**Background**

A small builder of inspection equipment supplies semiconductor pilot lines, where operators still carry wafers to the microscope with tweezers. It needs a tabletop wafer handler: a motorised station that takes 150 mm wafers from cassettes, shows them to the operator's eye, places them under a microscope and returns them.

**Goals**

- Serve every slot of two cassettes, and know which slots are filled before reaching in.
- Carry 0.1 kg per wafer holder and place wafers repeatably within 0.5 mm.
- Have the next wafer on the microscope within 4 s of the last one leaving.
- Show both faces by eye, tilt the front 40° either way, and turn the wafer once in 5 s.
- Bring every point of the wafer under the objective and return to a defect within 10 µm.
- Touch the front face nowhere further than 3 mm from the rim.
- Drop no wafer when power fails or the stop is pressed.

**Constraints**

- Wafers: 0.675 mm thick, with a 57.5 mm flat. Cassettes: 25 slots at 4.76 mm, the first 14 mm above the base, open at the front.
- Microscope, 31 kg, bought: its stage carrier has a slot 70 mm wide, with its seat 184 mm, the objective 276 mm and the nosepiece's lowest part 274 mm above the foot's underside.
- Bench area 1,300 x 900 mm, computer and its screens excluded. Total mass 120 kg with microscope and operator's equipment.
- Supply from the existing controller: 24 V, 250 W. House vacuum: 0.7 bar below ambient.
- ISO class 5 clean room with air falling from the ceiling.
- 40 stations a year, at a making cost of €30,000 each without microscope and controller.
- The maker is a precision machine shop with sheet-metal work. It has no budget for moulds or casting patterns, and two fitters build each station.

The designer's answer:

## What the wafer and its slot dictate

A wafer takes 0.675 mm of the 4.76 mm pitch. A 2 mm blade leaves 2.1 mm, about 1 mm above and below. A 3 mm blade would halve that.

Slot 1 and the microscope's chuck both lie 270 mm above the plate. Slot 25 is 24 x 4.76 = 114 mm higher. With two blades 10 mm apart and room to lift, the work takes 128 mm of height, so the lift gets 137 mm.

Forces are small: 0.1 kg is 1 N. Play and sag at the end of a long reach matter more than strength.

## Four stations round one turning axis

| Question | Chosen | Rejected | Why it loses |
|---|---|---|---|
| Layout | Stations round a turning robot | Robot on a track | Needs another axis; all stations already lie within 343 mm |
| Wafer exchange | Two arms | One arm | One trip to the nearer cassette and back takes 4.3 s before any ramps |
| Reach | Belt-driven slides | Folding links | Adds elbow and wrist joints, with their play, to both arms |
| Viewing by eye | Separate edge gripper | Wrist on the robot | The blade hides the back, and the robot waits while the operator looks |
| Gripping | Spring shuts, motor opens | Motor shuts | Could release the wafer without power |
| Supply to the turning deck | Retractile cord | Slip ring and rotary vacuum joint | Endless turning is not needed; 340° covers every station |

The cassettes stand 300 mm from the turn axis, the gripper 312 mm and the loading position 343 mm. A 265 mm stroke carries the wafer's centre from 80.5 to 345.5 mm.

## A column that lifts without shedding dust

A 12 x 4 ball screw lifts the deck. The motor's 0.09 N m through a 2:1 belt gives 2π x 0.18 / 0.004 = 283 N, or about 220 N after losses. The moving parts, estimated at 6.4 kg, weigh 63 N. A ball screw runs back under load, so the motor has a power-off brake.

Two steel shrouds overlap with a 3.5 mm running gap, so no seal rubs. At its lowest stop the outer one stays 27 mm above the flange, where ISO 13854 asks 25 mm for a finger; a shroud 25 mm longer would leave 2 mm and could crush one. The sinking shroud displaces 0.029 m² x 0.12 m/s = 3.5 l/s. A fan under the floor, rated at 5.6 l/s in free air, draws air down through the column. The baseplate has 240 vents round the robot for the room's falling air.

The turn axis gets a strain wave gear and a 3:1 toothed belt, 90:1 in all. With a planetary head instead, 0.25° of play would still be 0.08° after the belt. At 345 mm that moves the wafer 0.5 mm, the whole allowance. The drive gives 0.9 x 3 = 2.7 N m before belt losses.

## Two blades, 10 mm apart

Each arm has a miniature rail, a toothed belt and a 10 W gear motor. The force is 2π x 0.07 / 0.04 = 11 N for about 0.3 kg. Belts suit the cost aim better than two more ball screws.

The carriers leave through the deck's sides and their brackets reach back to the centre, so both blades work on one line. The 7 mm brackets end 114 mm from the wafer's centre and stay outside the cassette. Over that length, the 54 x 2 mm blade sags about 0.2 mm under 1 N (FL³/3EI).

The suction groove covers about 276 mm², which holds with 19 N at 0.7 bar. The fork's 42 mm gap passes the chuck's 37 mm pedestal.

A laser sensor on the deck's rear maps the slots as the lift rises.

## Holding a wafer by its rim, flat included

Six grooved capstans hold the wafer. Three at 120° would let it shift when the flat reaches one. With six, losing any one leaves a gap of at most 136°, so the wafer stays enclosed. A 92° gap faces the robot and admits the 64 mm blade. The capstans' lips reach 1.5 mm over the rim.

One cam ring moves all six swing arms. It is acetal, which runs dry on steel pins. Warmed by 20 K, it grows about 0.17 mm more than the aluminium round it, so it has 0.2 mm of radial play. The spring gives 5 N when shut. With the pull of the capstans' elastic belt, that makes about 2 N at each capstan, an estimate still to be tested.

One stepper turns all the capstans through round belts. At 620°/s, a 29 mm groove turns a 150 mm wafer at 120°/s, or once in 3 s.

The ring, estimated at 1.3 kg with its centre of mass about 47 mm below the tilt axis, needs 0.6 N m. The tilt drive is rated at 2 N m. Its brake holds 0.25 x 5 x 2 = 2.5 N m.

## A stage in 92 mm of height

The adapter, two crossed slides, insert and chuck stack to 86 mm, leaving 5.3 mm between wafer and objective for focusing, and 3.3 mm under the nosepiece's lowest part. Travel is 203 mm on each axis; the wafer's centre passes at least 95 mm to every side of the optical axis, against the 75 mm needed.

The 10 µm target favours screws over belts, which stretch. Crossed roller guides and ground screws of 4 mm lead carry the motion, and one encoder count is 4 / 10,000 mm = 0.4 µm. A preloaded bearing pair takes the thrust at one end of each screw; the motor end floats.

## Making forty without moulds

| Pieces | Material | Process | What it asks of the shape |
|---|---|---|---|
| Baseplate | 6061, 12 mm | Routed | Straight holes; threads cut in a jig |
| Its skin | 304, 1 mm | Laser-cut, folded, bonded on | Open corners between folds |
| Column base and cap | 6061 | Turned, then milled | Round registers |
| Spine, carriage, stage plates | 6061 | Milled | Each guide's seat and side wall cut in one set-up |
| Deck, gripper ring, upright | 6061 | Milled hollow | Rounded inner corners, separate covers |
| Blades | 6061, black anodised | Milled on tape from both sides | Flat, 2 mm |
| Spindles and shafts | 303 | Turned | Bearing seats in one chucking |
| Capstans, belt idlers; cam ring | Acetal | Turned; milled | Open grooves and slots |
| Shrouds | 304 | Rolled and seam-welded | Plain cylinders |
| Stand shells, gripper box | 304 | Laser-cut and bent | Constant section |

A steel baseplate would add about 46 kg and take the station past 120 kg. The cassette stands are sheet shells on four identical milled ends; solid columns would take about 11 kg of aluminium each.

Guides, screws, bearings, motors, valves and sensors are bought. The robot's 5.4 A enters by one connector: the 24 V rail on its two 20 A contacts, the motor leads on smaller ones. Signals have a connector of their own.

## Building and reaching it again

1. Bond the skin to the plate, then fit feet and sockets.
2. Build the column from its floor up and bolt it down.
3. Fit the gripper's foot and upright. Slide the ring's shaft through its bearings, thread the wires, and fit pulley and belt.
4. Fit the stands, then the deck with its arms.
5. Set the microscope on two pins and clamp the stage in its carrier.
6. Level the cassettes and teach every station.

Modules are screwed down from above. Four screws free the deck's cover once the brackets are off, and two free the gripper's box.

## Check against the brief

| Target | Verdict |
|---|---|
| Two cassettes, all slots, mapping | Slots met: 137 mm of lift for 128 mm. Mapping to be tested: the beam passes all slots between about 2 and 116 mm of lift, but that it detects every wafer isn't shown |
| 0.1 kg per holder | To be tested: the blade sags 0.2 mm, and guide sag adds to it |
| Placing within 0.5 mm | To be tested |
| Next wafer within 4 s | To be tested: 1.3 s at full speed, without ramps or vacuum delay |
| Both faces, 40° tilt | Met: 45° one way, 180° the other |
| One turn in 5 s | To be tested: 3 s without slip |
| Whole wafer under the objective | Met: 95 mm to every side for 75 mm |
| Return within 10 µm | To be tested |
| Front touched within 3 mm of the rim | Met: 1.5 mm |
| No dropped wafer | Not met: without power, the lift and tilt brakes, the spring and the normally open valves hold, but turn and reaches have no brakes and coast, and loss of house vacuum is not covered. Before release, relays must short the turn and reach motors through resistors when power fails or the stop is pressed, and a vacuum vessel with a check valve must keep up the suction until the arms stand still, even while an empty blade and the empty chuck draw air through their open valves; both have yet to be sized and tested |
| 24 V, 250 W | To be tested: 10 A, 240 W at rated currents; with both stage motors at their 2.5 A peak it would be 12.4 A, 298 W, and with one still 11.2 A, 269 W, so the controller limits the total to 250 / 24 = 10.4 A, at the cost of slower ramps |
| Bench area | Met: about 1,175 x 785 mm of 1,300 x 900 mm, including stage travel and overhangs; about 130 mm stays free behind the sockets for plugs and cables |
| 120 kg | To be tested: about 100 kg estimated |
| ISO class 5 | To be tested |
| €30,000 | Not costed; belt reaches, sheet stands and common blades serve it, but prices for 40 a year and the two fitters' hours must be added up before release |

Weak spots, all still open:

- The lift's two guide blocks are only 35 mm apart. An error of 0.01 mm there becomes about 0.12 mm at the extended blade. It must be measured there; if placing then misses 0.5 mm, the blocks must go further apart, on a longer rail that starts lower: the column's floor must go deeper and the baseplate onto taller feet, since a column that grew upwards would lift the blades past slot 1.
- The turning carriers pass the tilting ring by 2.7 mm, and only with both arms home. The controller must enforce that from the reaches' home sensors and encoders, and this interlock must be proved before release.
- At the top of the lift the shrouds overlap by only 12 mm, which the clean room test must cover.

The model doesn't have the relays or the vacuum vessel with its check valve yet.

design.py (build123d, millimetres) builds the pieces and their assembly, and ends with product, the parts list, where each made piece names the folder of its shop programs. Part 1 of 5:

FILE: design.py
"""Tabletop wafer handler for 150 mm wafers: dual-arm robot, two cassette stands, edge gripper and microscope stage."""

import functools
import math

from build123d import *


# ======================================================================================================
# Layout of the station
# ======================================================================================================
PLATE_L, PLATE_W, SKIN_T = 1168, 686, 1
PLATE_TOP = 40  # above the table, on levelling feet
WAFER_D, WAFER_T, WAFER_FLAT = 150, 0.675, 57.5  # SEMI M1, 150 mm
ROBOT_AT = (-161, 55)
DECK_ANGLE = -21.5  # the deck faces the stage
DECK_Z = 231  # the deck's underside above the plate
GRIPPER_ANGLE, GRIPPER_R = -77.5, 312
STAND_ANGLES, STAND_R = (213, 149), 316
CASSETTE_R = 300  # turn axis to the wafers' centre
OPTICS_AT = (277, -130)  # the microscope's axis
STAGE_Z = 198  # the stage's underside above the plate
TILT_Z, RING_Z = 292, 223  # tilt axis and the ring's underside above the plate

LIFT_RANGE = (-13, 124)  # the work takes -8.5 (under the chuck and slot 1) to 119.2 (the lower blade in slot 25)
TURN_RANGE = (-267, 73)
REACH = 265
TILT_RANGE = (-45, 180)
STAGE_TRAVEL = 203
# The controller turns the deck only with both blades home; the carriers then pass 2.7 clear of all that the tilting ring sweeps.

UP, DOWN, RIGHT, LEFT, BACK, FRONT = (0, 0, 1), (0, 0, -1), (1, 0, 0), (-1, 0, 0), (0, 1, 0), (0, -1, 0)
ALONG_X = Plane.YZ  # sketches in y and z, heights along x
ALONG_Y = Plane.ZX  # sketches in z and x, heights along y


def polar(r, angle, about=(0, 0)):
    return about[0] + r * math.cos(math.radians(angle)), about[1] + r * math.sin(math.radians(angle))


def circle_of(r, count, start=0, about=(0, 0)):
    return [polar(r, start + k * 360 / count, about) for k in range(count)]


def grid(xs, ys):
    return [(x, y) for x in xs for y in ys]


def both(size, about=0):
    return about - size, about + size


def mirrored(half):
    """A whole outline from its half at positive y."""
    return [*half, *[(x, -y, *r) for x, y, *r in reversed(half) if y]]


def facing(point, way=UP):
    """A place whose z axis points along way."""
    return Location(Plane(point, x_dir=(0, 1, 0) if abs(way[0]) > 0.99 else (1, 0, 0) if not way[0] else (0, 0, 1), z_dir=way))


def seats(points, level, way=UP):
    """Places on the plane that lies square to way at that level; points are (x, y), (y, z) or (x, z)."""
    k = [abs(w) for w in way].index(1)
    return [facing((*p[:k], level, *p[k:]), way) for p in points]


def floor_points(places):
    return [(at.position.X, at.position.Y) for at in places]


def radial(r, angles, z):
    return [facing((*polar(r, a), z), (*[round(c, 9) for c in polar(1, a)], 0)) for a in angles]


PLATE = Pos(0, 0, PLATE_TOP)
COLUMN = PLATE * Pos(*ROBOT_AT)
DECK = COLUMN * Pos(0, 0, DECK_Z) * Rot(0, 0, DECK_ANGLE)
GRIPPER = COLUMN * Pos(*polar(GRIPPER_R, GRIPPER_ANGLE)) * Rot(0, 0, GRIPPER_ANGLE + 90)
RING = GRIPPER * Pos(0, 0, RING_Z)
STANDS = [COLUMN * Rot(0, 0, angle) * Pos(STAND_R, 0) for angle in STAND_ANGLES]
SCOPE = PLATE * Pos(*OPTICS_AT)
STAGE = SCOPE * Pos(0, 0, STAGE_Z)

# ======================================================================================================
# The parts list, sketches and features
# ======================================================================================================
PIECES, MAKERS, BUILDING = {}, {}, []
ALU, STAINLESS, FREE_STAINLESS, ACETAL = "aluminium 6061-T6", "stainless steel 304", "stainless steel 303", "acetal (POM)"
EDGE_BREAK, SHEET_EDGE_BREAK = 0.3, 0.2  # the chamfer on the square edges of plates and sheet that are too large to tumble
BRIGHT, BLACK, PLAIN, STEEL = "chrome", "black anodised", "aluminium", "stainless steel"


def listed(name, facts):
    """Enters a piece in the parts list; its solid is built once."""

    def enter(make):
        @functools.cache
        @functools.wraps(make)
        def build():
            BUILDING.append(name)
            solid = make()
            BUILDING.pop()
            return solid

        PIECES[name], MAKERS[name] = facts, build
        return build

    return enter


def made(name, material, finish):
    return listed(name, {"folder": name.lower().replace(" ", "_"), "material": material, "finish": finish})


def bought(name, what, material=None, finish=None, grams=None, **more):
    facts = {"bought": what, "material": material, "finish": finish, "grams": grams, **more}
    return listed(name, {key: value for key, value in facts.items() if value is not None})


def outline(points, radius=0):
    """A polygon; a corner (x, y, r) has a radius of its own."""
    with BuildSketch(mode=Mode.PRIVATE) as sketch:
        area = sum(a[0] * b[1] - a[1] * b[0] for a, b in zip(points, [*points[1:], points[0]]))
        Polygon(*[p[:2] for p in (points if area > 0 else points[::-1])], align=None)
        for x, y, *own in points:
            if r := own[0] if own else radius:
                fillet(sketch.vertices().sort_by_distance((x, y, 0))[0], r)
    return sketch.sketch


def rect(xs, ys, radius=0):
    return outline([(xs[0], ys[0]), (xs[1], ys[0]), (xs[1], ys[1]), (xs[0], ys[1])], radius)


def discs(d, *centres):
    with BuildSketch(mode=Mode.PRIVATE) as sketch:
        with Locations(*(centres or [(0, 0)])):
            Circle(d / 2)
    return sketch.sketch


def hexagon(flats):
    return outline(circle_of(flats / math.sqrt(3), 6))


def wrap(wheels):
    """The closed line round circles (x, y, r), taken anticlockwise."""
    turns = [math.degrees(math.atan2(b[1] - a[1], b[0] - a[0]) - math.acos((a[2] - b[2]) / math.dist(a[:2], b[:2]))) for a, b in zip(wheels, [*wheels[1:], wheels[0]])]
    with BuildLine(mode=Mode.PRIVATE) as line:
        for k, (x, y, r) in enumerate(wheels):
            after = wheels[(k + 1) % len(wheels)]
            CenterArc((x, y), r, turns[k - 1] % 360, (turns[k] - turns[k - 1]) % 360)
            Line(polar(r, turns[k], (x, y)), polar(after[2], turns[k], after))
    return Wire(line.edges())


def hull(*wheels):
    return Sketch([Face(wrap(wheels))])


def slot(width, *points):
    """A round-ended slot along a line of points."""
    legs = [hull((*a, width / 2), (*b, width / 2)) for a, b in zip(points, points[1:])]
    return legs[0] + legs[1:] if legs[1:] else legs[0]


def arc_slot(width, r, start, end):
    with BuildSketch(mode=Mode.PRIVATE) as sketch:
        with BuildLine():
            for side in (1, -1):
                CenterArc((0, 0), r + side * width / 2, start, end - start)
            CenterArc(polar(r, start), width / 2, start + 180, 180)
            CenterArc(polar(r, end), width / 2, end, 180)
        make_face()
    return sketch.sketch


def rounded(sketch, radius, where=lambda corner: True):
    """Rounds the corners of a sketch."""
    with BuildSketch(mode=Mode.PRIVATE) as result:
        add(sketch)
        fillet([v for v in result.vertices() if where(v)], radius)
    return result.sketch


def pad(sketch, heights, plane=Plane.XY, mode=Mode.ADD):
    extrude(plane.offset(heights[0]) * sketch, amount=heights[1] - heights[0], dir=plane.z_dir, mode=mode)


def pocket(sketch, heights, plane=Plane.XY):
    pad(sketch, heights, plane, Mode.SUBTRACT)


def turned(profile, at=Location(), mode=Mode.ADD):
    """Revolves a profile of (diameter, z) or (diameter, z, corner radius)."""
    revolve(Plane(at).location * Plane.XZ.location * outline([(d / 2, z, *r) for d, z, *r in profile]), Axis(at.position, Plane(at).z_dir), mode=mode)


def tube(bore, outside, heights, edge=0):
    """The profile of a ring or rod with chamfered edges."""
    low, high = heights
    if not edge:
        return [(bore, low), (outside, low), (outside, high), (bore, high)]
    inner = [(bore + 2 * edge, high), (bore, high - edge), (bore, low + edge), (bore + 2 * edge, low)] if bore else [(0, high), (0, low)]
    return [(outside - 2 * edge, low), (outside, low + edge), (outside, high - edge), (outside - 2 * edge, high), *inner]


def rim(part, level, axis=Axis.Z):
    """The outer edges of the largest face at that level."""
    return part.faces().filter_by(axis).filter_by_position(axis, level - 0.01, level + 0.01).sort_by(SortBy.AREA)[-1].outer_wire().edges()


def sink(profile, places):
    """Cuts a round hole of this profile at each place."""
    tool = Solid.revolve((Plane.XZ * outline([(d / 2, z) for d, z in profile])).face(), 360, Axis.Z)
    add([place * tool for place in places], mode=Mode.SUBTRACT)


def point_of(d):
    return d / 2 / math.tan(math.radians(59))  # a drill's point of 118 degrees


def drilled(d, places, depth, blind=False):
    sink([(0, 0), (d, 0), (d, -depth), (0, -depth - blind * point_of(d))], places)


def note(kind, sizes, places, length):
    """Notes with the piece what runs down from each place."""
    ends = [{"from": [round(c, 3) for c in at.position], "to": [round(c, 3) for c in (at * Pos(0, 0, -length)).position]} for at in places]
    PIECES[BUILDING[-1]].setdefault(kind, []).extend({**sizes, **end} for end in ends)


def reamed(d, places, depth, blind=False):
    """A reamed hole; a blind one is drilled 0.2 smaller and 0.6 deeper."""
    note("reamed", {"d": d}, places, depth)
    drill = round(d - 0.2, 1)
    end = [(drill, -depth), (drill, -depth - 0.6), (0, -depth - 0.6 - point_of(drill))] if blind else [(0, -depth)]
    sink([(0, 0), (d, 0), (d, -depth), *end], places)


def thread(d, pitch, places, length, male=False):
    note("threads", {"male": male, "d": d, "pitch": pitch}, places, length)


# ======================================================================================================
# Screws and pins
# ======================================================================================================
PRESS, LIGHT_PRESS, JOURNAL_PRESS = 0.02, 0.01, 0.006  # the interference of dowels and large bearings, of small bearings, and of the thinnest shafts in theirs
PLASTIC_PRESS = 0.08
SLIDING, BOND_PLAY = 0.01, 0.02  # the play of a bearing ring that is clamped from its ends or floats, and of one that is bonded
PITCH = {2: 0.4, 3: 0.5, 4: 0.7, 5: 0.8, 6: 1, 8: 1.25}
CLEAR = {2: 2.4, 3: 3.4, 4: 4.5, 5: 5.5, 6: 6.6}
HEAD = {2: 3.8, 3: 5.5, 4: 7, 5: 8.5, 6: 10}
COUNTERBORE = {2: 4.4, 3: 6.2, 4: 8, 5: 9.5, 6: 11}
KEY = {2: 1.5, 3: 2.5, 4: 3, 5: 4, 6: 5}
STANDARD = {"Cap": "ISO4762", "Countersunk": "ISO10642", "Button": "ISO7380", "Set": "ISO4026"}


def make_screw(kind, d, length):
    tip = [(d, -length + 0.12 * d), (0.76 * d, -length), (0, -length)]
    head, top, key = {
        "Cap": ([(0, d), (0.9 * HEAD[d], d), (HEAD[d], 0.9 * d), (HEAD[d], 0), (d, 0)], d, KEY[d]),
        "Countersunk": ([(0, 0), (2.24 * d, 0), (d, -0.62 * d)], 0, 0.65 * d),
        "Button": ([(0, 0.55 * d), (0.85 * d, 0.55 * d), (1.6 * d, 0.3 * d), (1.9 * d, 0.08 * d), (1.9 * d, 0), (d, 0)], 0.55 * d, 0.65 * d),
        "Set": ([(0, 0), (d, 0)], 0, 0.5 * d),
    }[kind]
    with BuildPart() as screw:
        turned([*head, *tip])
        pocket(hexagon(key), (top - (0.55 if kind in ("Cap", "Set") else 0.36) * d, top))
    return screw.part


class Screws:
    """A pattern of screws: each place is the seat of a head, and grip is the length that doesn't engage."""

    def __init__(self, kind, d, length, grip, places, locked=False):
        self.kind, self.d, self.length, self.grip, self.places, self.locked = kind, d, length, grip, places, locked
        self.name = f"{kind} screw M{d}x{length}" + ", thread lock" * locked
        if self.name not in PIECES:
            bought(self.name, f"{STANDARD[kind]} M{d}x{length}", finish=STEEL)(lambda: make_screw(kind, d, length))

    def at(self, *frames):
        return Screws(self.kind, self.d, self.length, self.grip, [frame * place for frame in frames for place in self.places], self.locked)

    def seen_from(self, frame):
        return self.at(frame.inverse())

    def points(self):
        return [(at.position.X, at.position.Y) for at in self.places]


def clearance(screws, sunk=0):
    """Clearance holes, counterbored if the heads are sunk."""
    d, clear = screws.d, CLEAR[screws.d]
    if screws.kind == "Countersunk":
        mouth = [(0, 0), (2.24 * d, 0), (clear, (clear - 2.24 * d) / 2)]
    else:
        mouth = [(0, sunk), (COUNTERBORE[d], sunk), (COUNTERBORE[d], 0), (clear, 0)] if sunk else [(0, 0), (clear, 0)]
    sink([*mouth, (clear, -screws.grip), (0, -screws.grip)], screws.places)


def tap(d, places, depth, through=False):
    pitch = PITCH[d]
    core, floor = d - pitch, depth + 1.6 * pitch
    end = [(0, -depth)] if through else [(core, -depth), (core, -floor), (0, -floor - point_of(core))]
    sink([(0, 0), (d, 0), (d, -depth), *end], places)
    thread(d, pitch, places, depth)


def tapped(screws, through=0):
    """The holes that these screws go into: blind, or through that thickness."""
    mouths = [at * Pos(0, 0, -screws.grip) for at in screws.places]
    tap(screws.d, mouths, through or screws.length - screws.grip + 1.5 * PITCH[screws.d], bool(through))


def unit_threads(screws, depth):
    """Tapped holes of a bought unit."""
    tap(screws.d, [at * Pos(0, 0, -screws.grip) for at in screws.places], depth, True)


def dowel(d, length):
    """The name of an ISO 8734 pin."""
    name = f"Dowel {d}x{length}"

    def make_dowel():
        with BuildPart() as pin:
            turned(tube(0, d, (0, length), 0.1 * d))
        return pin.part

    if name not in PIECES:
        bought(name, f"hardened dowel pin {d} m6 x {length}, steel, ISO 8734", "hardened steel, 60 HRC", "ground steel", round(0.006 * d * d * length, 1))(make_dowel)
    return name


def locating_pin(d, shank, head, diamond=False):
    """The name of a locating pin whose shank is pressed in below z = 0. A diamond head is relieved along x, the way to the other pin."""
    name = f"{'Diamond' if diamond else 'Locating'} pin {d}"

    def make_locating_pin():
        with BuildPart() as pin:
            turned([(0, -shank), (d - 0.8, -shank), (d, 0.4 - shank), (d, 0), (d - 0.03, 0), (d - 0.03, head - 2), (d - 1.5, head), (0, head)])
            for side in (1, -1) if diamond else ():
                pocket(outline([(side * x * d, y * d) for x, y in mirrored([(0.6, 0.6), (0.1, 0.6), (0.3, 0)])]), (0, head))
        return pin.part

    if name not in PIECES:
        bought(name, f"locating pin, {'diamond' if diamond else 'round'} head {d} x {head}, shank {d} m6 x {shank}", "hardened steel, 60 HRC", "ground steel", round(0.006 * d * d * (shank + head), 1))(make_locating_pin)
    return name


def hex_nut(d, flats, height):
    """The name of an ISO 4032 nut."""

    def make_hex_nut():
        with BuildPart() as nut:
            pad(hexagon(flats) - discs(d), (0, height))
        return nut.part

    bought(f"Nut M{d}", f"ISO4032 M{d}", finish=STEEL)(make_hex_nut)
    return f"Nut M{d}"


def flipped(places):
    return [at * Rot(180, 0, 0) for at in places]


def shifted(places, by):
    return [at * Pos(0, 0, by) for at in places]


def within(frame, places):
    return [frame * at for at in places]


# ======================================================================================================
# Bought parts that several joints share
# ======================================================================================================
def bearing(name, what, bore, outside, width, lands, grams=None):
    """Enters both rings of a ball bearing, which stands on z = 0; lands: the diameters at which they face each other."""

    def make_ring(inner, outer):
        with BuildPart() as ring:
            turned(tube(inner, outer, (0, width), 0.2))
        return ring.part

    for part, sizes, share in (("inner", (bore, lands[0]), 0.35), ("outer", (lands[1], outside), 0.65)):
        bought(f"{name} {part} ring", what, grams and "bearing steel", "ground steel", grams and round(grams * share, 1))(functools.partial(make_ring, *sizes))
    return name


CAPSTAN_BEARING = bearing("Capstan bearing", "BEARING 685", 5, 11, 5, (6.9, 7.1))
STAGE_BEARING = bearing("Stage screw bearing", "BEARING 686", 6, 13, 5, (8.2, 8.4))
THRUST_BEARING = bearing("Stage thrust bearing", "angular contact ball bearing 706 A, 6 x 17 x 6, matched for a light preload, 2 kN, 730 N along its axis", 6, 17, 6, (9.8, 10.2), 6)
TILT_BEARING = bearing("Tilt bearing", "BEARING 6803", 17, 26, 5, (19.9, 20.1))
LIFT_BEARING = bearing("Lift screw bearing", "angular contact ball bearing 71900, 10 x 22 x 6, 3 kN", 10, 22, 6, (13.8, 14.2), 10)
TURN_BEARING = bearing("Turn bearing", "thin section bearing 40 x 52 x 7, angular contact, 3.4 kN", 40, 52, 7, (44.4, 44.8), 33)


def inner_spacer(bore, outside, heights):
    """Lies between the inner rings of a pair of bearings and is matched to their seats, so that the nut's force passes by the balls."""
    with BuildPart() as spacer:
        turned(tube(bore, outside, heights))
    return spacer.part


def lock_nut(name, kind, d, pitch, outside, height, grams):
    def make_lock_nut():
        with BuildPart() as nut:
            turned(tube(d, outside, (0, height), 0.3))
            for angle in range(0, 360, 90):
                pocket(Rot(0, 0, angle) * rect((outside * 0.45, outside), both(outside * 0.06)), (0, height))
            thread(d, pitch, [Pos(0, 0, height)], height)
        return nut.part

    bought(name, f"{kind} M{d} x {pitch}, thread lock", "steel", "blackened steel", grams)(make_lock_nut)


lock_nut("Lift lock nut", "ball screw lock nut", 10, 1, 16, 6, 5)
lock_nut("Turn lock nut", "slotted lock nut KM 7", 35, 1.5, 52, 8, 60)
lock_nut("Tilt lock nut", "slotted lock nut KM 2", 15, 1, 25, 5, 10)
lock_nut("Stage lock nut", "ball screw lock nut", 5, 0.5, 8, 4, 1)

BELT_FACE, PULLEY_FLANGE, PULLEY_HUB = 7, 1, 6  # for belts 6 wide
TOOTH_FORM = {2: "GT2", 3: "GT3"}  # by pitch; both mesh without backlash
BELT_BACK = 0.63  # of the standard GT2 belt, 1.38 thick over teeth of 0.75
MOTOR_FLAT = 0.5  # the depth of the flat on a motor's shaft


def over_teeth(teeth, pitch=2):
    return teeth * pitch / math.pi - (0.508 if pitch == 2 else 0.762)


def toothed(teeth, pitch=2):
    """The section of a timing pulley."""
    r, depth, step = over_teeth(teeth, pitch) / 2, 0.375 * pitch, 360 / teeth
    return outline([polar(radius, (k + part) * step) for k in range(teeth) for radius, part in ((r, -0.18), (r, 0.18), (r - depth, 0.32), (r - depth, 0.68))])


def set_screw_in(bore, z, length):
    """A set screw that points along x and bears on the shaft."""
    return Screws("Set", 3, length, 0, [facing((bore / 2 + length, 0, z), RIGHT)], locked=True)


def radial_thread(bore, outside, z):
    drilled(3, [facing((outside / 2 + 1, 0, z), RIGHT)], outside / 2 + 1)
    thread(3, PITCH[3], [facing((outside / 2, 0, z), RIGHT)], (outside - bore) / 2)


def pulley(name, teeth, bore, hub, grams, pitch=2, face=BELT_FACE, collar=0, flat=0):
    """Enters a flanged pulley with the belt's middle at z = 0 and its hub above; gives its set screw."""
    top = face / 2 + PULLEY_FLANGE

    def make_pulley():
        with BuildPart() as wheel:
            pad(toothed(teeth, pitch), both(face / 2))
            for heights in ((-top, -face / 2), (face / 2, top)):
                pad(discs(round(over_teeth(teeth, pitch) + 3.8)), heights)
            pad(discs(hub), (top, top + PULLEY_HUB))
            if collar:
                pad(discs(collar), (top + PULLEY_HUB, top + PULLEY_HUB + 1))
            pocket(discs(bore), (-top, top + PULLEY_HUB + 1))
            radial_thread(bore, hub, top + PULLEY_HUB / 2)
        return wheel.part

    bought(name, f"flanged toothed pulley with short hub, {TOOTH_FORM[pitch]}, {teeth} teeth, for {face - 1} mm belt, bore {bore}", "aluminium 6061", PLAIN, grams)(make_pulley)
    return set_screw_in(bore - 2 * flat, top + PULLEY_HUB / 2, 4)


MOTOR_PULLEY_SET = pulley("Motor pulley", 20, 5, 15, 6, flat=MOTOR_FLAT)


def centres_for(length, teeth, pitch=2):
    """The centre distance at which a belt of this length is taut."""
    small, large = (n * pitch / math.pi / 2 for n in teeth)
    centres = length / 2
    for _ in range(40):
        lean = math.asin((large - small) / centres)
        centres = (length - large * (math.pi + 2 * lean) - small * (math.pi - 2 * lean)) / 2 / math.cos(lean)
    return centres


def timing_belt(name, length, teeth, pitch=2, width=6, back=None):
    """Enters a belt round pulleys at x = 0 and further along x."""
    centres, thick = centres_for(length, teeth, pitch), back or 0.6 * pitch

    def make_belt():
        wheels = [(x, 0, over_teeth(n, pitch) / 2) for x, n in zip((0, centres), teeth)]
        with BuildPart() as belt:
            pad(hull(*[(x, y, r + thick) for x, y, r in wheels]) - hull(*wheels), both(width / 2))
        return belt.part

    bought(name, f"timing belt {TOOTH_FORM[pitch]}, {pitch} mm pitch, {width} wide, endless, {length} long", "rubber", "black rubber", round(length * width * pitch / 1600, 1), flexible=True)(make_belt)
    return centres


def flatted_shaft(d, out, angle=0):
    """A motor's shaft, with its flat at that angle."""
    with BuildPart() as rod:
        turned(tube(0, d, (-11.9, out), 0.3))
        pocket(Rot(0, 0, angle) * rect((d / 2 - MOTOR_FLAT, d), both(d)), (4, out))
    return rod.part


def motor(name, what, steps, shaft, out, screws, grams, pilot, flat_angle=0):
    """Enters a round motor with its face on z = 0 and its shaft up; steps: (diameter, length) from the face back."""

    def make_case():
        with BuildPart() as case:
            z = 0
            for d, length in steps:
                turned(tube(0, d, (z - length, z), 0.4))
                z -= length
            pad(discs(pilot), (0, 1.5))
            pocket(discs(shaft + 0.06), (-12, 2))
            unit_threads(screws, screws.length - screws.grip + 1)
        return case.part

    bought(name, what, "steel", "black paint", grams)(make_case)
    bought(f"{name} shaft", what, "steel", "ground steel")(lambda: flatted_shaft(shaft, out, flat_angle))


def profile_rail(name, size, length, hole_xs, rail_h, height, block, pattern, grip, depth, grams):
    """Enters a miniature rail along x on z = 0 and its block (length, width); gives the rail's screws."""
    what = f"profile rail and carriage miniature {size}, standard, stainless, {length} long"
    half, track = size / 2, rail_h - 2.5
    screws = Screws("Cap", 3, 8 if size == 9 else 10, grip, seats([(x, 0) for x in hole_xs], grip))

    def section(play):
        side = [(half + play, -play), (half + play, track - 0.8 + play), (half - 0.8 + play, track), (half + play, track + 0.8 - play), (half + play, rail_h + play)]
        return outline([*side, *[(-y, z) for y, z in reversed(side)]])

    def make_rail():
        with BuildPart() as rail:
            pad(section(0), both(length / 2), ALONG_X)
            clearance(screws, rail_h - grip)
        return rail.part

    def make_block():
        with BuildPart() as carriage:
            pad(rect(both(block[1] / 2), (size / 3 - 1, height)) - section(0.03), both(block[0] / 2), ALONG_X)
            tap(3, seats(grid(both(pattern[0] / 2), both(pattern[1] / 2)), height), depth, True)
        return carriage.part

    bought(f"{name} rail", what, "stainless steel", "ground steel", grams[0])(make_rail)
    bought(f"{name} block", what, "stainless steel", "ground steel", grams[1])(make_block)
    return screws


BUFFER_D, BUFFER_H, BUFFER_STUD = 6, 9, 4


def buffer(d, height, stud, stud_l):
    with BuildPart() as bumper:
        turned([(0, -stud_l), (stud, -stud_l), (stud, 0), (d, 0), (d, height, 0.5), (0, height)])
        thread(stud, PITCH[stud], [Location()], stud_l, male=True)
    return bumper.part


@bought("Buffer", "rubber buffer 6 x 9 with M3 stud", "rubber", "black rubber", 0.6)
def make_buffer():
    return buffer(BUFFER_D, BUFFER_H, 3, BUFFER_STUD)


SENSOR_H, SENSOR_EYE, LIMIT_EYE, SENSOR_TAIL = 6, 11, 14, -5  # the eyes of both kinds and the cable's end, from the screw
SENSOR_SCREW = Screws("Cap", 3, 8, 3, [Pos(0, 0, 3)])


@bought("Home sensor", "reflective photo sensor 24 V 15 mA, NPN, 1 to 9 mm, eye on top", "PBT", "grey plastic", 2)
def make_home_sensor():
    with BuildPart() as sensor:
        pad(rect((SENSOR_TAIL, 15), both(4), 1), (0, SENSOR_H))
        clearance(SENSOR_SCREW, 3)
        pocket(discs(3, (SENSOR_EYE, 0)), (SENSOR_H - 0.5, SENSOR_H))
    return sensor.part


@bought("Limit sensor", "reflective photo sensor 24 V 15 mA, NPN, convergent beam, 1 to 3.5 mm, eye in its mounting face", "PBT", "grey plastic", 2)
def make_limit_sensor():
    with BuildPart() as sensor:
        pad(rect((SENSOR_TAIL, LIMIT_EYE + 2.5), both(4), 1), (0, SENSOR_H))
        clearance(SENSOR_SCREW, 3)
        pocket(discs(3, (LIMIT_EYE, 0)), (0, 0.5))
    return sensor.part


BARB_L = 5


@bought("Hose barb", "barb fitting M3 with thread seal, for tube 2 x 1.2", "brass", "nickel", 0.4)
def make_hose_barb():
    with BuildPart() as barb:
        turned([(0.9, -3), (3, -3), (3, 0), (1.3, 0), (1.3, 3), (1.6, 3), (1.2, BARB_L), (0.9, BARB_L)])
        pad(hexagon(4) - discs(0.9), (0, 2))
        thread(3, PITCH[3], [Location()], 3, male=True)
    return barb.part


ELBOW_D, ELBOW_H, ELBOW_Z, ELBOW_L, ELBOW_STUD = 5, 5.2, 2.8, 6.5, 2.5


@bought("Hose elbow", "barb elbow M3 with thread seal, set to any direction, for tube 2 x 1.2", "brass", "nickel", 0.9)
def make_hose_elbow():
    with BuildPart() as elbow:
        turned([(0, -ELBOW_STUD), (3, -ELBOW_STUD), (3, 0), (ELBOW_D, 0), (ELBOW_D, ELBOW_H), (0, ELBOW_H)])
        turned([(0, 2), (1.3, 2), (1.3, ELBOW_L - 2), (1.6, ELBOW_L - 2), (1.2, ELBOW_L), (0, ELBOW_L)], facing((0, 0, ELBOW_Z), LEFT))
        pocket(discs(1.2), (-ELBOW_STUD, ELBOW_Z + 0.8))
        pocket(discs(0.9, (0, ELBOW_Z)), (-ELBOW_L, 0), ALONG_X)
        thread(3, PITCH[3], [Location()], ELBOW_STUD, male=True)
    return elbow.part


CLIP_EYE, CLIP_T = (-6, 1.7), 0.7  # the middle of the loop, from the screw; the tube runs along y
CLIP_SCREW = Screws("Button", 3, 6, 2 * CLIP_T, [Pos(0, 0, 2 * CLIP_T)])


@bought("Tube clip", "P-clip for 2 mm, screw M3", "PA6", "white plastic", 0.2)
def make_tube_clip():
    x, z = CLIP_EYE
    with BuildPart() as holder:
        pad(discs(2 + 2 * CLIP_T, (z, x)) + rect((0, 2 * CLIP_T), (x, 3.5)) - discs(2, (z, x)), both(3), ALONG_Y)
        clearance(CLIP_SCREW)
    return holder.part


SPACER_H, BOARD_T = 5, 1.6


@bought("Spacer sleeve", "spacer sleeve 3.2 x 6 x 5", "aluminium", PLAIN, 0.3)
def make_spacer_sleeve():
    with BuildPart() as spacer:
        turned(tube(3.2, 6, (0, SPACER_H)))
    return spacer.part


def cable_tie(bore, height):
    """A tie drawn closed round cables that run along x."""
    pad(discs(bore + 2.4, (0, height)) - discs(bore, (0, height)), both(1.8), ALONG_X)


def board_screws(size, length=12):
    """Four screws of a board whose underside lies on z = 0."""
    return Screws("Cap", 3, length, BOARD_T + SPACER_H, seats(grid(both(size[0] / 2 - 4), both(size[1] / 2 - 4)), BOARD_T))


def bare_board(size):
    with BuildPart() as board:
        pad(rect(both(size[0] / 2), both(size[1] / 2), 2) - discs(3.2, *board_screws(size).points()), (0, BOARD_T))
    return board.part


# ======================================================================================================
# Robot column: lift and turn. Heights are from the plate's face
# ======================================================================================================
FLANGE_D, FLANGE_T = 258, 4
OPENING_D = 180  # in the baseplate
BASE_BOTTOM, FLOOR_Z, FLOOR_D = -12, -4, 172
COLLAR_D, COLLAR_TOP = 184, 14
INNER_SHROUD_T, INNER_SHROUD_Z = 1, (FLANGE_T, 180)
SHROUD_D, SHROUD_T, SHROUD_Z = 196, 1.5, (44, 230)  # at the lowest stop 27 stay free above the flange, for a finger
SHROUD_HOLE, SHROUD_ANGLES = 4, (45, 135, 225, 315)  # of the shrouds' screws; the seam lies at the back
CAP_Z = (220, 230)
CABLE_SLOT_X, CABLE_SLOT_Y, CABLE_SLOT_W = 2, (-32, 0), 11
SPIRAL_R = 22  # of the retractile cord that feeds the deck
CABLE_POST_AT, CABLE_POST_H = (0, SPIRAL_R), 40  # takes its pull off the plugs
FLANGE_SCREWS = Screws("Countersunk", 4, 12, FLANGE_T + 1, seats(circle_of(117, 8, 22.5), FLANGE_T))
INNER_SHROUD_SCREWS = Screws("Button", 3, 6, INNER_SHROUD_T, radial(COLLAR_D / 2 + INNER_SHROUD_T, SHROUD_ANGLES, 9))
SHROUD_SCREWS = Screws("Button", 3, 6, SHROUD_T, radial(SHROUD_D / 2, SHROUD_ANGLES, 225))

SPINE_HALF, SPINE_Y, SPINE_TOP = 32, (66, 82), 205
SPINE_SCREWS = Screws("Cap", 5, 20, FLOOR_Z - BASE_BOTTOM, seats([(-22, 73), (0, 76), (22, 73)], BASE_BOTTOM, DOWN))
SPINE_DOWELS = seats([(-11, 74), (11, 72)], FLOOR_Z)
LIFT_BLOCK, LIFT_BLOCK_HOLES, LIFT_GUIDE_H = (34.7, 27), (15, 20), 13
LIFT_RAIL_AT = Location(Plane((0, SPINE_Y[0], 101), x_dir=UP, z_dir=FRONT))
LIFT_RAIL_SCREWS = profile_rail("Lift", 12, 208, [25 * k - 87.5 for k in range(8)], 8, LIFT_GUIDE_H, LIFT_BLOCK, LIFT_BLOCK_HOLES, 3.5, 3.5, (137, 34)).at(LIFT_RAIL_AT)
CARRIAGE_X, CARRIAGE_Y, CARRIAGE_Z = (-32, 28), (37, SPINE_Y[0] - LIFT_GUIDE_H), (13, CAP_Z[0])
BLOCKS_Z = (11, 80.5)  # both blocks, end to end
LIFT_BLOCK_ZS = (BLOCKS_Z[0] + LIFT_BLOCK[0] / 2, BLOCKS_Z[1] - LIFT_BLOCK[0] / 2)
LEDGE_W, LEDGE_H = 4, 2  # rail and blocks are pushed against ledges that are milled with their seats: they keep the turn axis plumb
CARRIAGE_SCREWS = Screws("Cap", 3, 8, 5, seats([p for z in LIFT_BLOCK_ZS for p in grid(both(LIFT_BLOCK_HOLES[1] / 2), both(LIFT_BLOCK_HOLES[0] / 2, z))], CARRIAGE_Y[1] - 5, FRONT))
# One stop rides on the carriage and lands on the floor; it rises against the other, on the spine. 320 N press a buffer 1 mm along its axis.
LIFT_BUFFER_D, LIFT_BUFFER_H, LIFT_BUFFER_STUD = 10, 8, 6
LIFT_STOP_X, LIFT_STOP_W, LIFT_STOP_H = 22, 12, 28
RIDING_STOP_Z = FLOOR_Z + LIFT_BUFFER_H - LIFT_RANGE[0]
RIDING_STOP_AT = Pos(LIFT_STOP_X, CARRIAGE_Y[1] + LIFT_STOP_W / 2, RIDING_STOP_Z) * Rot(0, 0, 180)
TOP_STOP_AT = Pos(LIFT_STOP_X, SPINE_Y[0] - LIFT_STOP_W / 2, RIDING_STOP_Z + LIFT_STOP_H + LIFT_RANGE[1] + LIFT_BUFFER_H)
LIFT_STOP_SCREWS = Screws("Cap", 4, 16, 7.5, seats([(0, 14), (0, 23)], LIFT_STOP_W / 2 - 7.5, FRONT))
OVERTRAVEL = 2.5  # the carriage's end passes a sensor so far before each buffer
LIFT_SENSORS = [Location(Plane((-23, SPINE_Y[0], CARRIAGE_Z[0] + end + SENSOR_EYE), x_dir=DOWN, z_dir=FRONT)) for end in (LIFT_RANGE[0] + OVERTRAVEL, LIFT_RANGE[1] - OVERTRAVEL)]

BALL_SCREW_AT, BALL_SCREW_Z, LIFT_LEAD = (50, 22), (33, 213), 4
LIFT_TEETH, LIFT_BELT_Z = (40, 20), 3.5
LIFT_MOTOR_AT = (BALL_SCREW_AT[0], BALL_SCREW_AT[1] - timing_belt("Lift belt", 170, LIFT_TEETH))
LIFT_PULLEY_SET = pulley("Lift screw pulley", LIFT_TEETH[0], 8, 18, 17)
BRIDGE_Z, BRIDGE_R, BRIDGE_LEGS, BRIDGE_LEG_Y = (19, BALL_SCREW_Z[0]), 19, ((20, 32), (68, 80)), (-20, 8)
BRIDGE_SCREWS = Screws("Cap", 5, 20, FLOOR_Z - BASE_BOTTOM, seats([(26, -13), (26, 1), (74, -6)], BASE_BOTTOM, DOWN))
LIFT_MOTOR_FACE = facing((*LIFT_MOTOR_AT, BRIDGE_Z[0] + 4), DOWN)
LIFT_MOTOR_SCREWS = Screws("Cap", 3, 8, 4, seats([(-11, 0), (11, 0)], 4))
motor("Lift motor", "DC servo motor 30 mm, 24 V 60 W, 0.09 N m, 6000 rpm, with 500-line encoder with index and 0.4 N m power-off brake", [(30, 68), (32, 26), (30, 18)], 5, 24, LIFT_MOTOR_SCREWS, 390, pilot=13)
BEARING_CAP_T, CAP_RELIEF = 3, 0.2  # the cap seats on the bearings, clear of the bridge
BEARING_CAP_SCREWS = Screws("Countersunk", 3, 8, BEARING_CAP_T, seats(circle_of(14.6, 4, 45), BEARING_CAP_T))
BEARING_CAP_AT = Pos(*BALL_SCREW_AT, BRIDGE_Z[1])
NUT_BRACKET_Z, NUT_D = (56, 76), 24
NUT_AT = Pos(*BALL_SCREW_AT, NUT_BRACKET_Z[1])
NUT_SCREWS = Screws("Cap", 4, 20, 10, seats(circle_of(16, 4, 45), 10))
NUT_BRACKET_SCREWS = Screws("Cap", 4, 20, 12, seats(grid([46], both(5, sum(NUT_BRACKET_Z) / 2)), CARRIAGE_X[1] + 12, RIGHT))

CAP_SEAT = 4.5  # under the heads of the cap's screws
CAP_SCREWS = Screws("Cap", 5, 16, CAP_SEAT, seats([(-24, 45), (-2, 46), (20, 45)], CAP_Z[0] + CAP_SEAT))
CAP_DOWELS = seats([(-13, 44), (9, 47)], CAP_Z[0])
HOUSING_D, HOUSING_Z = 72, (190, 222)
HOUSING_SCREWS = Screws("Cap", 4, 12, 3.5, seats(circle_of(31.5, 4), HOUSING_Z[1] + 3.5))
SPINDLE_BORE, SPINDLE_SPIGOT, SPINDLE_END = 26, 32, 163
SPINDLE_WAYS = {"deck": (-3, 0), 1: (3, 7), -1: (3, -7)}  # of the deck's cable and of each arm's tube
DECK_FLOOR = 5
DECK_SCREWS = Screws("Cap", 3, 10, DECK_FLOOR, seats(circle_of(20.5, 6, 30), DECK_FLOOR))
SPINDLE_AT = COLUMN.inverse() * DECK  # the spindle is drawn from the deck's underside
TURN_TEETH, TURN_BELT_Z, TURN_MOTOR_ANGLE = (72, 24), 177, 197  # 90:1 in all; the peak of 4.5 N m is 131 N in the belt, on 9 teeth
TURN_PULLEY_SET = pulley("Turn pulley", TURN_TEETH[0], 40, 52, 75, 3, 10, collar=44)
TURN_MOTOR_PULLEY_SET = pulley("Turn motor pulley", TURN_TEETH[1], 8, 17, 14, 3, 10, flat=MOTOR_FLAT)
TURN_MOUNT_Z, TURN_MOUNT_T, TURN_MOUNT_LEGS = 163, 4, (20, 30)
TURN_MOUNT_AT = Rot(0, 0, TURN_MOTOR_ANGLE) * Pos(timing_belt("Turn belt", 270, TURN_TEETH, 3, 9), 0, TURN_MOUNT_Z)
TURN_MOTOR_SCREWS = Screws("Cap", 3, 8, TURN_MOUNT_T, seats([(0, -13), (0, 13)], TURN_MOUNT_T))
TURN_MOUNT_SCREWS = Screws("Cap", 4, 12, CAP_SEAT, seats(grid([0], both(sum(TURN_MOUNT_LEGS) / 2)), CAP_Z[0] + CAP_SEAT - TURN_MOUNT_Z))
TURN_TAKE_UP = 1.5  # the mount slides so far each way under the cap to tighten the belt
TURN_MOTOR_STEPS = [(33, 26), (30, 52), (28, 16)]
motor("Turn motor", "DC servo actuator 33 mm with strain wave gear size 8, no backlash, 24 V 25 W, 30:1, 0.9 N m, 1.8 N m peak, 120 rpm, with 500-line encoder with index", TURN_MOTOR_STEPS, 8, 26, TURN_MOTOR_SCREWS, 360, pilot=16)
TURN_STOP_R, TURN_STOP_D, TURN_STOP_DEPTH = 80, 5, 4
# The turn sensor faces a groove in the deck's underside over half of the range, and metal over the other half: it tells the way to the edge that is home.
SECTOR_R, SECTOR_W, SECTOR_DEPTH, SECTOR = 41, 8, 2.5, (95, 265)
TURN_SENSOR_D, TURN_SENSOR_L = 4, 25
TURN_SENSOR = Pos(*polar(SECTOR_R, DECK_ANGLE + sum(TURN_RANGE) / 2 + 180 + SECTOR[1]), CAP_Z[1] - 0.2)

ROBOT_BOARD = (72, 72)
ROBOT_PLUGS = {"power": (-17.5, 14), "signals": (17, 14), "lift motor": (-18.5, 5.5), "turn motor": (9.5, 5.5), "deck": (-1, 23), "manifold": (2, -31), "fan": (27, 23),
               "lift bottom": (-19, 31), "lift top": (-8, 31), "cassette 1": (6, 31), "cassette 2": (16, 31)}
ROBOT_BOARD_AT = Pos(-41, -1, FLOOR_Z + SPACER_H)
FAN_SIZE, FAN_T, FAN_BORE = 50, 10, 46  # draws 4 l/s in between the shrouds and down through the column; the sinking shroud pushes out 3.5
FAN_AT = facing((ROBOT_BOARD_AT.position.X, ROBOT_BOARD_AT.position.Y, BASE_BOTTOM), DOWN)
FAN_SCREWS = Screws("Cap", 3, 16, FAN_T, seats(grid(both(20), both(20)), FAN_T))
MANIFOLD_AT = Pos(-8, -62, FLOOR_Z)
MANIFOLD_SCREWS = Screws("Cap", 4, 20, 14, seats([(-23, 0), (23, 0)], 14))
MANIFOLD_PORTS, MANIFOLD_INLET = (-12, 0, 12), (10, 16, 7)


def slots_for(screws, play, heights, widths=CLEAR):
    """Slots in place of holes, to tighten a belt; play is half their length along x and y."""
    for x, y in screws.points():
        pocket(slot(widths[screws.d], (x - play[0], y - play[1]), (x + play[0], y + play[1])), heights)


def cable_slot(width):
    return slot(width, *grid([CABLE_SLOT_X], CABLE_SLOT_Y))


@bought("Slot grommet", "oblong rubber grommet for a slot 11 x 43", "rubber", "black rubber", 1.5)
def make_slot_grommet():
    with BuildPart() as grommet:
        pad(cable_slot(CABLE_SLOT_W + 0.3), (BASE_BOTTOM, FLOOR_Z))
        pad(cable_slot(CABLE_SLOT_W + 3), (FLOOR_Z, FLOOR_Z + 1))
        pocket(cable_slot(CABLE_SLOT_W - 2.5), (BASE_BOTTOM, FLOOR_Z + 1))
    return grommet.part


@bought("Cable post", "cable tie standoff M3, 40 high, with tie", "PA6", "white plastic", 2)
def make_cable_post():
    with BuildPart() as post:
        pad(discs(3), (-6, 0))
        pad(hexagon(7), (0, CABLE_POST_H - 5))
        cable_tie(9, CABLE_POST_H)
        thread(3, PITCH[3], [Location()], 6, male=True)
    return post.part


@bought("Exhaust fan", "fan 50 x 50 x 10, 24 V 1.5 W, 20 m3/h, with finger guard", "PBT", "black plastic", 22)
def make_exhaust_fan():
    with BuildPart() as fan:
        pad(rect(both(FAN_SIZE / 2), both(FAN_SIZE / 2), 4) - discs(FAN_BORE + 1), (0, FAN_T))
        pad(discs(24), (1, FAN_T))
        for angle in range(0, 180, 30):
            pad(Rot(0, 0, angle) * rect(both(FAN_SIZE / 2 - 1), both(0.8)), (FAN_T - 1.5, FAN_T))
        clearance(FAN_SCREWS)
    return fan.part


@bought("Spindle grommet", "slit rubber grommet for a bore of 26, grips one cable 5 and two tubes 2", "rubber", "black rubber", 6)
def make_spindle_grommet():
    end = SPINDLE_END - DECK_Z
    with BuildPart() as grommet:
        turned([(0, end - 2), (SPINDLE_BORE + 4, end - 2), (SPINDLE_BORE + 4, end), (SPINDLE_BORE + 0.4, end), (SPINDLE_BORE + 0.4, end + 9), (SPINDLE_BORE - 2, end + 10), (0, end + 10)])
        pocket(discs(5, SPINDLE_WAYS["deck"]) + discs(2, SPINDLE_WAYS[1], SPINDLE_WAYS[-1]), (end - 2, end + 10))
    return grommet.part


@bought("Turn sensor", "inductive proximity sensor, smooth barrel 4 x 25, flush, 1.5 mm on all metals, 24 V 10 mA, NPN", "stainless steel", STEEL, 3)
def make_turn_sensor():
    with BuildPart() as sensor:
        turned(tube(0, TURN_SENSOR_D, (-TURN_SENSOR_L, 0), 0.2))
    return sensor.part


@made("Column base", ALU, BRIGHT)
def make_column_base():
    with BuildPart() as base:
        turned([(0, BASE_BOTTOM), (OPENING_D - 2.1, BASE_BOTTOM), (OPENING_D - 0.1, BASE_BOTTOM + 1), (OPENING_D - 0.1, 0), (FLANGE_D - 2 * EDGE_BREAK, 0), (FLANGE_D, EDGE_BREAK),
                (FLANGE_D, FLANGE_T - 1), (FLANGE_D - 2, FLANGE_T), (COLLAR_D - 0.1, FLANGE_T), (COLLAR_D - 0.1, COLLAR_TOP - 1), (COLLAR_D - 2.1, COLLAR_TOP), (FLOOR_D, COLLAR_TOP), (FLOOR_D, FLOOR_Z), (0, FLOOR_Z)])
        pocket(cable_slot(CABLE_SLOT_W) + discs(FAN_BORE, *floor_points([FAN_AT])), (BASE_BOTTOM, FLOOR_Z))
        tapped(FAN_SCREWS.at(FAN_AT), FLOOR_Z - BASE_BOTTOM)
        drilled(5, seats(LIFT_MOTOR_SCREWS.at(LIFT_MOTOR_FACE).points(), FLOOR_Z), FLOOR_Z - BASE_BOTTOM)  # for the key that tightens the lift belt
        tap(3, seats([CABLE_POST_AT], FLOOR_Z), FLOOR_Z - BASE_BOTTOM, through=True)
        for screws in (FLANGE_SCREWS, SPINE_SCREWS, BRIDGE_SCREWS):
            clearance(screws)
        reamed(4, SPINE_DOWELS, FLOOR_Z - BASE_BOTTOM)
        tapped(board_screws(ROBOT_BOARD).at(ROBOT_BOARD_AT), FLOOR_Z - BASE_BOTTOM)
        tapped(MANIFOLD_SCREWS.at(MANIFOLD_AT), FLOOR_Z - BASE_BOTTOM)
        tapped(INNER_SHROUD_SCREWS, (COLLAR_D - FLOOR_D) / 2 + 0.1)
    return base.part


def shroud(inside, wall, heights, screws):
    with BuildPart() as sheet:
        turned(tube(inside, inside + 2 * wall, heights))
        drilled(SHROUD_HOLE, shifted(screws.places, 1), wall + 2)
    return sheet.part


@made("Inner shroud", STAINLESS, BRIGHT)
def make_inner_shroud():
    return shroud(COLLAR_D, INNER_SHROUD_T, INNER_SHROUD_Z, INNER_SHROUD_SCREWS)


@made("Outer shroud", STAINLESS, BRIGHT)
def make_outer_shroud():
    return shroud(SHROUD_D - 2 * SHROUD_T, SHROUD_T, SHROUD_Z, SHROUD_SCREWS)


@made("Spine", ALU, PLAIN)
def make_spine():
    with BuildPart() as spine:
        pad(rect(both(SPINE_HALF), SPINE_Y), (FLOOR_Z, SPINE_TOP))
        chamfer(spine.edges().filter_by(Axis.Z).group_by(Axis.Y)[-1], 6)
        pad(rect((-6 - LEDGE_W, -6), (SPINE_Y[0] - LEDGE_H, SPINE_Y[0])), (FLOOR_Z, SPINE_TOP))
        for screws in (SPINE_SCREWS, LIFT_RAIL_SCREWS, SENSOR_SCREW.at(*LIFT_SENSORS), LIFT_STOP_SCREWS.at(TOP_STOP_AT)):
            tapped(screws)
        reamed(4 - PRESS, flipped(SPINE_DOWELS), 6.5, blind=True)
    return spine.part


@made("Lift stop", ALU, PLAIN)
def make_lift_stop():
    with BuildPart() as stop:
        pad(rect(both(LIFT_STOP_W / 2), both(LIFT_STOP_W / 2)), (0, LIFT_STOP_H))
        clearance(LIFT_STOP_SCREWS, LIFT_STOP_W - LIFT_STOP_SCREWS.grip)
        tap(4, flipped([Location()]), LIFT_BUFFER_STUD + 1)
    return stop.part


@bought("Lift buffer", "polyurethane buffer 10 x 8, 90 Shore A, with M4 stud", "rubber", "black rubber", 1.5)
def make_lift_buffer():
    return buffer(LIFT_BUFFER_D, LIFT_BUFFER_H, 4, LIFT_BUFFER_STUD)


@made("Lift bridge", ALU, PLAIN)
def make_lift_bridge():
    span = (BRIDGE_LEGS[0][0], BRIDGE_LEGS[1][1])
    plan = slot(2 * BRIDGE_R, BALL_SCREW_AT, LIFT_MOTOR_AT) + rect(span, BRIDGE_LEG_Y, 3)
    plan = rounded(plan, 4, lambda v: abs(abs(v.X - BALL_SCREW_AT[0]) - BRIDGE_R) < 0.01 and min(abs(v.Y - y) for y in BRIDGE_LEG_Y) < 0.01)
    x, y = LIFT_MOTOR_AT
    with BuildPart() as bridge:
        pad(plan, BRIDGE_Z)
        for xs in BRIDGE_LEGS:
            pad(rect(xs, BRIDGE_LEG_Y, 3), (FLOOR_Z, BRIDGE_Z[0]))
        sink([(0, 0), (23, 0), (22 - LIGHT_PRESS, -0.5), (22 - LIGHT_PRESS, -12), (18.5, -12), (18.5, -14), (0, -14)], [BEARING_CAP_AT])  # the cap clamps two 71900 bearings
        pocket(slot(32, (x, y - 1), (x, y + 1)), (LIFT_MOTOR_FACE.position.Z, BRIDGE_Z[1]))
        pocket(slot(13.2, (x, y - 1), (x, y + 1)), BRIDGE_Z)
        slots_for(LIFT_MOTOR_SCREWS.at(LIFT_MOTOR_FACE), (0, 1), BRIDGE_Z)
        tapped(BEARING_CAP_SCREWS.at(BEARING_CAP_AT))
        tapped(BRIDGE_SCREWS)
    return bridge.part


@made("Bearing cap", ALU, PLAIN)
def make_bearing_cap():
    with BuildPart() as cap:
        turned([(18.5, 0), (21.8, 0), (21.8, CAP_RELIEF), (2 * BRIDGE_R, CAP_RELIEF), (2 * BRIDGE_R, BEARING_CAP_T), (18.5, BEARING_CAP_T)])
        clearance(BEARING_CAP_SCREWS)
    return cap.part


LIFT_SCREW = "ball screw and nut 12 x 4, thread 180 long, 8.8 kN"

@bought("Lift ball screw", LIFT_SCREW, "bearing steel", "bright steel", 170)
def make_lift_ball_screw():
    top = BALL_SCREW_Z[1] - BALL_SCREW_Z[0]
    with BuildPart() as screw:
        turned([(0, -35), (7.4, -35), (8, -34.7), (8, -18.5), (10, -18.5), (10, -11), (10 + LIGHT_PRESS, -11), (10 + LIGHT_PRESS, 0), (12, 0), (12, top - 0.5), (11, top), (0, top)])
        thread(12, LIFT_LEAD, [Pos(0, 0, top)], top, male=True)
        thread(10, 1, [Pos(0, 0, -11)], 7.5, male=True)
    return screw.part


@bought("Lift ball nut", LIFT_SCREW, "bearing steel", "grey steel", 125)
def make_lift_ball_nut():
    with BuildPart() as nut:
        pad(discs(40) & rect(both(20), both(15)), (0, 10))
        turned(tube(0, NUT_D - 0.04, (-25, 0.5), 0.5))
        pocket(discs(12), (-25, 10))
        clearance(NUT_SCREWS)
        thread(12, LIFT_LEAD, [Pos(0, 0, 10)], 35)
    return nut.part


@made("Lift nut bracket", ALU, PLAIN)
def make_lift_nut_bracket():
    x, y = BALL_SCREW_AT
    lug = NUT_BRACKET_SCREWS.places[0].position.X
    with BuildPart() as bracket:
        pad(outline([(CARRIAGE_X[1], y - 17, 4), (x + 17, y - 17, 4), (x + 17, y + 16, 4), (lug, y + 16, 4), (lug, CARRIAGE_Y[1]), (CARRIAGE_X[1], CARRIAGE_Y[1])]), NUT_BRACKET_Z)
        sink([(0, 0), (NUT_D + 1, 0), (NUT_D, -0.5), (NUT_D, -20), (0, -20)], [NUT_AT])
        tapped(NUT_SCREWS.at(NUT_AT))
        clearance(NUT_BRACKET_SCREWS, 3)
    return bracket.part


@made("Lift carriage", ALU, PLAIN)
def make_lift_carriage():
    with BuildPart() as carriage:
        pad(rect(CARRIAGE_X, CARRIAGE_Y), CARRIAGE_Z)
        pad(rect((-LIFT_BLOCK[1] / 2 - LEDGE_W, -LIFT_BLOCK[1] / 2), (CARRIAGE_Y[1], CARRIAGE_Y[1] + LEDGE_H)), CARRIAGE_Z)
        pocket(rect((95, 195), (CARRIAGE_X[0] + 10, CARRIAGE_X[1] - 10), 8), (CARRIAGE_Y[0], CARRIAGE_Y[1] - 5), ALONG_Y)
        clearance(CARRIAGE_SCREWS, 11)
        tapped(CAP_SCREWS)
        tapped(NUT_BRACKET_SCREWS)
        tapped(LIFT_STOP_SCREWS.at(RIDING_STOP_AT))
        reamed(4 - PRESS, CAP_DOWELS, 6.5, blind=True)
    return carriage.part


@made("Column cap", ALU, PLAIN)
def make_column_cap():
    d, (low, high) = SHROUD_D - 2 * SHROUD_T - 0.1, CAP_Z
    first, last = (DECK_ANGLE + 180 + end for end in TURN_RANGE)
    with BuildPart() as cap:
        turned([(52, high), (52, HOUSING_Z[1]), (HOUSING_D, HOUSING_Z[1]), (HOUSING_D, low), (d, low), (d, high - 0.5), (d - 1, high)])
        pocket(arc_slot(TURN_STOP_D + 1, TURN_STOP_R, first - 1, last + 1), (high - TURN_STOP_DEPTH, high))
        for screws in (CAP_SCREWS, HOUSING_SCREWS):
            clearance(screws, 6)
        for floor, widths in ((low, CLEAR), (low + CAP_SEAT, COUNTERBORE)):
            slots_for(TURN_MOUNT_SCREWS.at(TURN_MOUNT_AT), polar(TURN_TAKE_UP, TURN_MOTOR_ANGLE), (floor, high), widths)
        reamed(4, shifted(CAP_DOWELS, high - low), high - low)
        drilled(TURN_SENSOR_D + 0.1, seats(floor_points([TURN_SENSOR]), high), high - low)
        drilled(13, seats([BALL_SCREW_AT], high), high - low)  # for the screw's end
        tapped(SHROUD_SCREWS)
    return cap.part


@made("Turn housing", ALU, PLAIN)
def make_turn_housing():
    d, seat, (low, high) = HOUSING_D - 0.05, 52 - LIGHT_PRESS, HOUSING_Z
    with BuildPart() as housing:
        turned([(53, low), (d - 1, low), (d, low + 0.5), (d, high - 0.5), (d - 1, high), (53, high), (seat, high - 0.5), (seat, high - 7), (49, high - 7), (49, low + 7), (seat, low + 7), (seat, low + 0.5)])
        tapped(HOUSING_SCREWS)
    return housing.part


@made("Turn spindle", FREE_STAINLESS, STEEL)
def make_turn_spindle():
    shoulder, step, end = HOUSING_Z[1] - DECK_Z, TURN_BELT_Z - 3 - DECK_Z, SPINDLE_END - DECK_Z
    with BuildPart() as spindle:
        turned([(SPINDLE_BORE, end), (33, end), (35, end + 1), (35, step), (39, step), (40 - SLIDING, step + 0.5), (40 - SLIDING, shoulder), (44, shoulder), (44, shoulder + 0.5), (50, shoulder + 0.5), (50, 0),
                (SPINDLE_SPIGOT - 0.05, 0), (SPINDLE_SPIGOT - 0.05, 2), (SPINDLE_SPIGOT - 1.05, 2.5), (SPINDLE_BORE, 2.5)])
        thread(35, 1.5, [Pos(0, 0, step)], step - end, male=True)
        tapped(DECK_SCREWS)
    return spindle.part


@made("Turn spacer", FREE_STAINLESS, STEEL)
def make_turn_spacer():
    return inner_spacer(40.1, 44, (HOUSING_Z[0] + 7, HOUSING_Z[1] - 7))


@made("Turn motor mount", ALU, PLAIN)
def make_turn_motor_mount():
    with BuildPart() as mount:
        pad(rect(both(14), both(TURN_MOUNT_LEGS[1]), 4), (0, TURN_MOUNT_T))
        for side in (1, -1):
            pad(rect(both(8), [side * y for y in TURN_MOUNT_LEGS], 2), (TURN_MOUNT_T, CAP_Z[0] - TURN_MOUNT_Z))
        pocket(slot(16.2, (-1, 0), (1, 0)), (0, TURN_MOUNT_T))
        slots_for(TURN_MOTOR_SCREWS, (1, 0), (0, TURN_MOUNT_T))
        tapped(TURN_MOUNT_SCREWS)
    return mount.part


@made("Robot board", "FR4", "green plastic")
def make_robot_board():
    return bare_board(ROBOT_BOARD)


@bought("Vacuum manifold", "vacuum manifold with three 3/2 solenoid valves 24 V 1 W, normally open, and three pressure sensors", "aluminium", "grey paint", 130)
def make_vacuum_manifold():
    with BuildPart() as manifold:
        pad(rect(both(28), both(11), 2), (0, 14))
        for x in MANIFOLD_PORTS:
            pad(rect(both(5, x), (-11, 2)), (14, 44))
            pad(discs(5, (x, 7)), (14, 20))
        pad(discs(9, (MANIFOLD_INLET[2], MANIFOLD_INLET[0])), (11, MANIFOLD_INLET[1]), ALONG_Y)
        clearance(MANIFOLD_SCREWS)
    return manifold.part


# ======================================================================================================
# Deck and arms. x runs along the reach, heights are from the deck's underside
# ======================================================================================================
DECK_PLAN = mirrored([(161, 62, 5.5), (-5, 113, 80), (-152, 73, 8), (-165, 48, 8)])
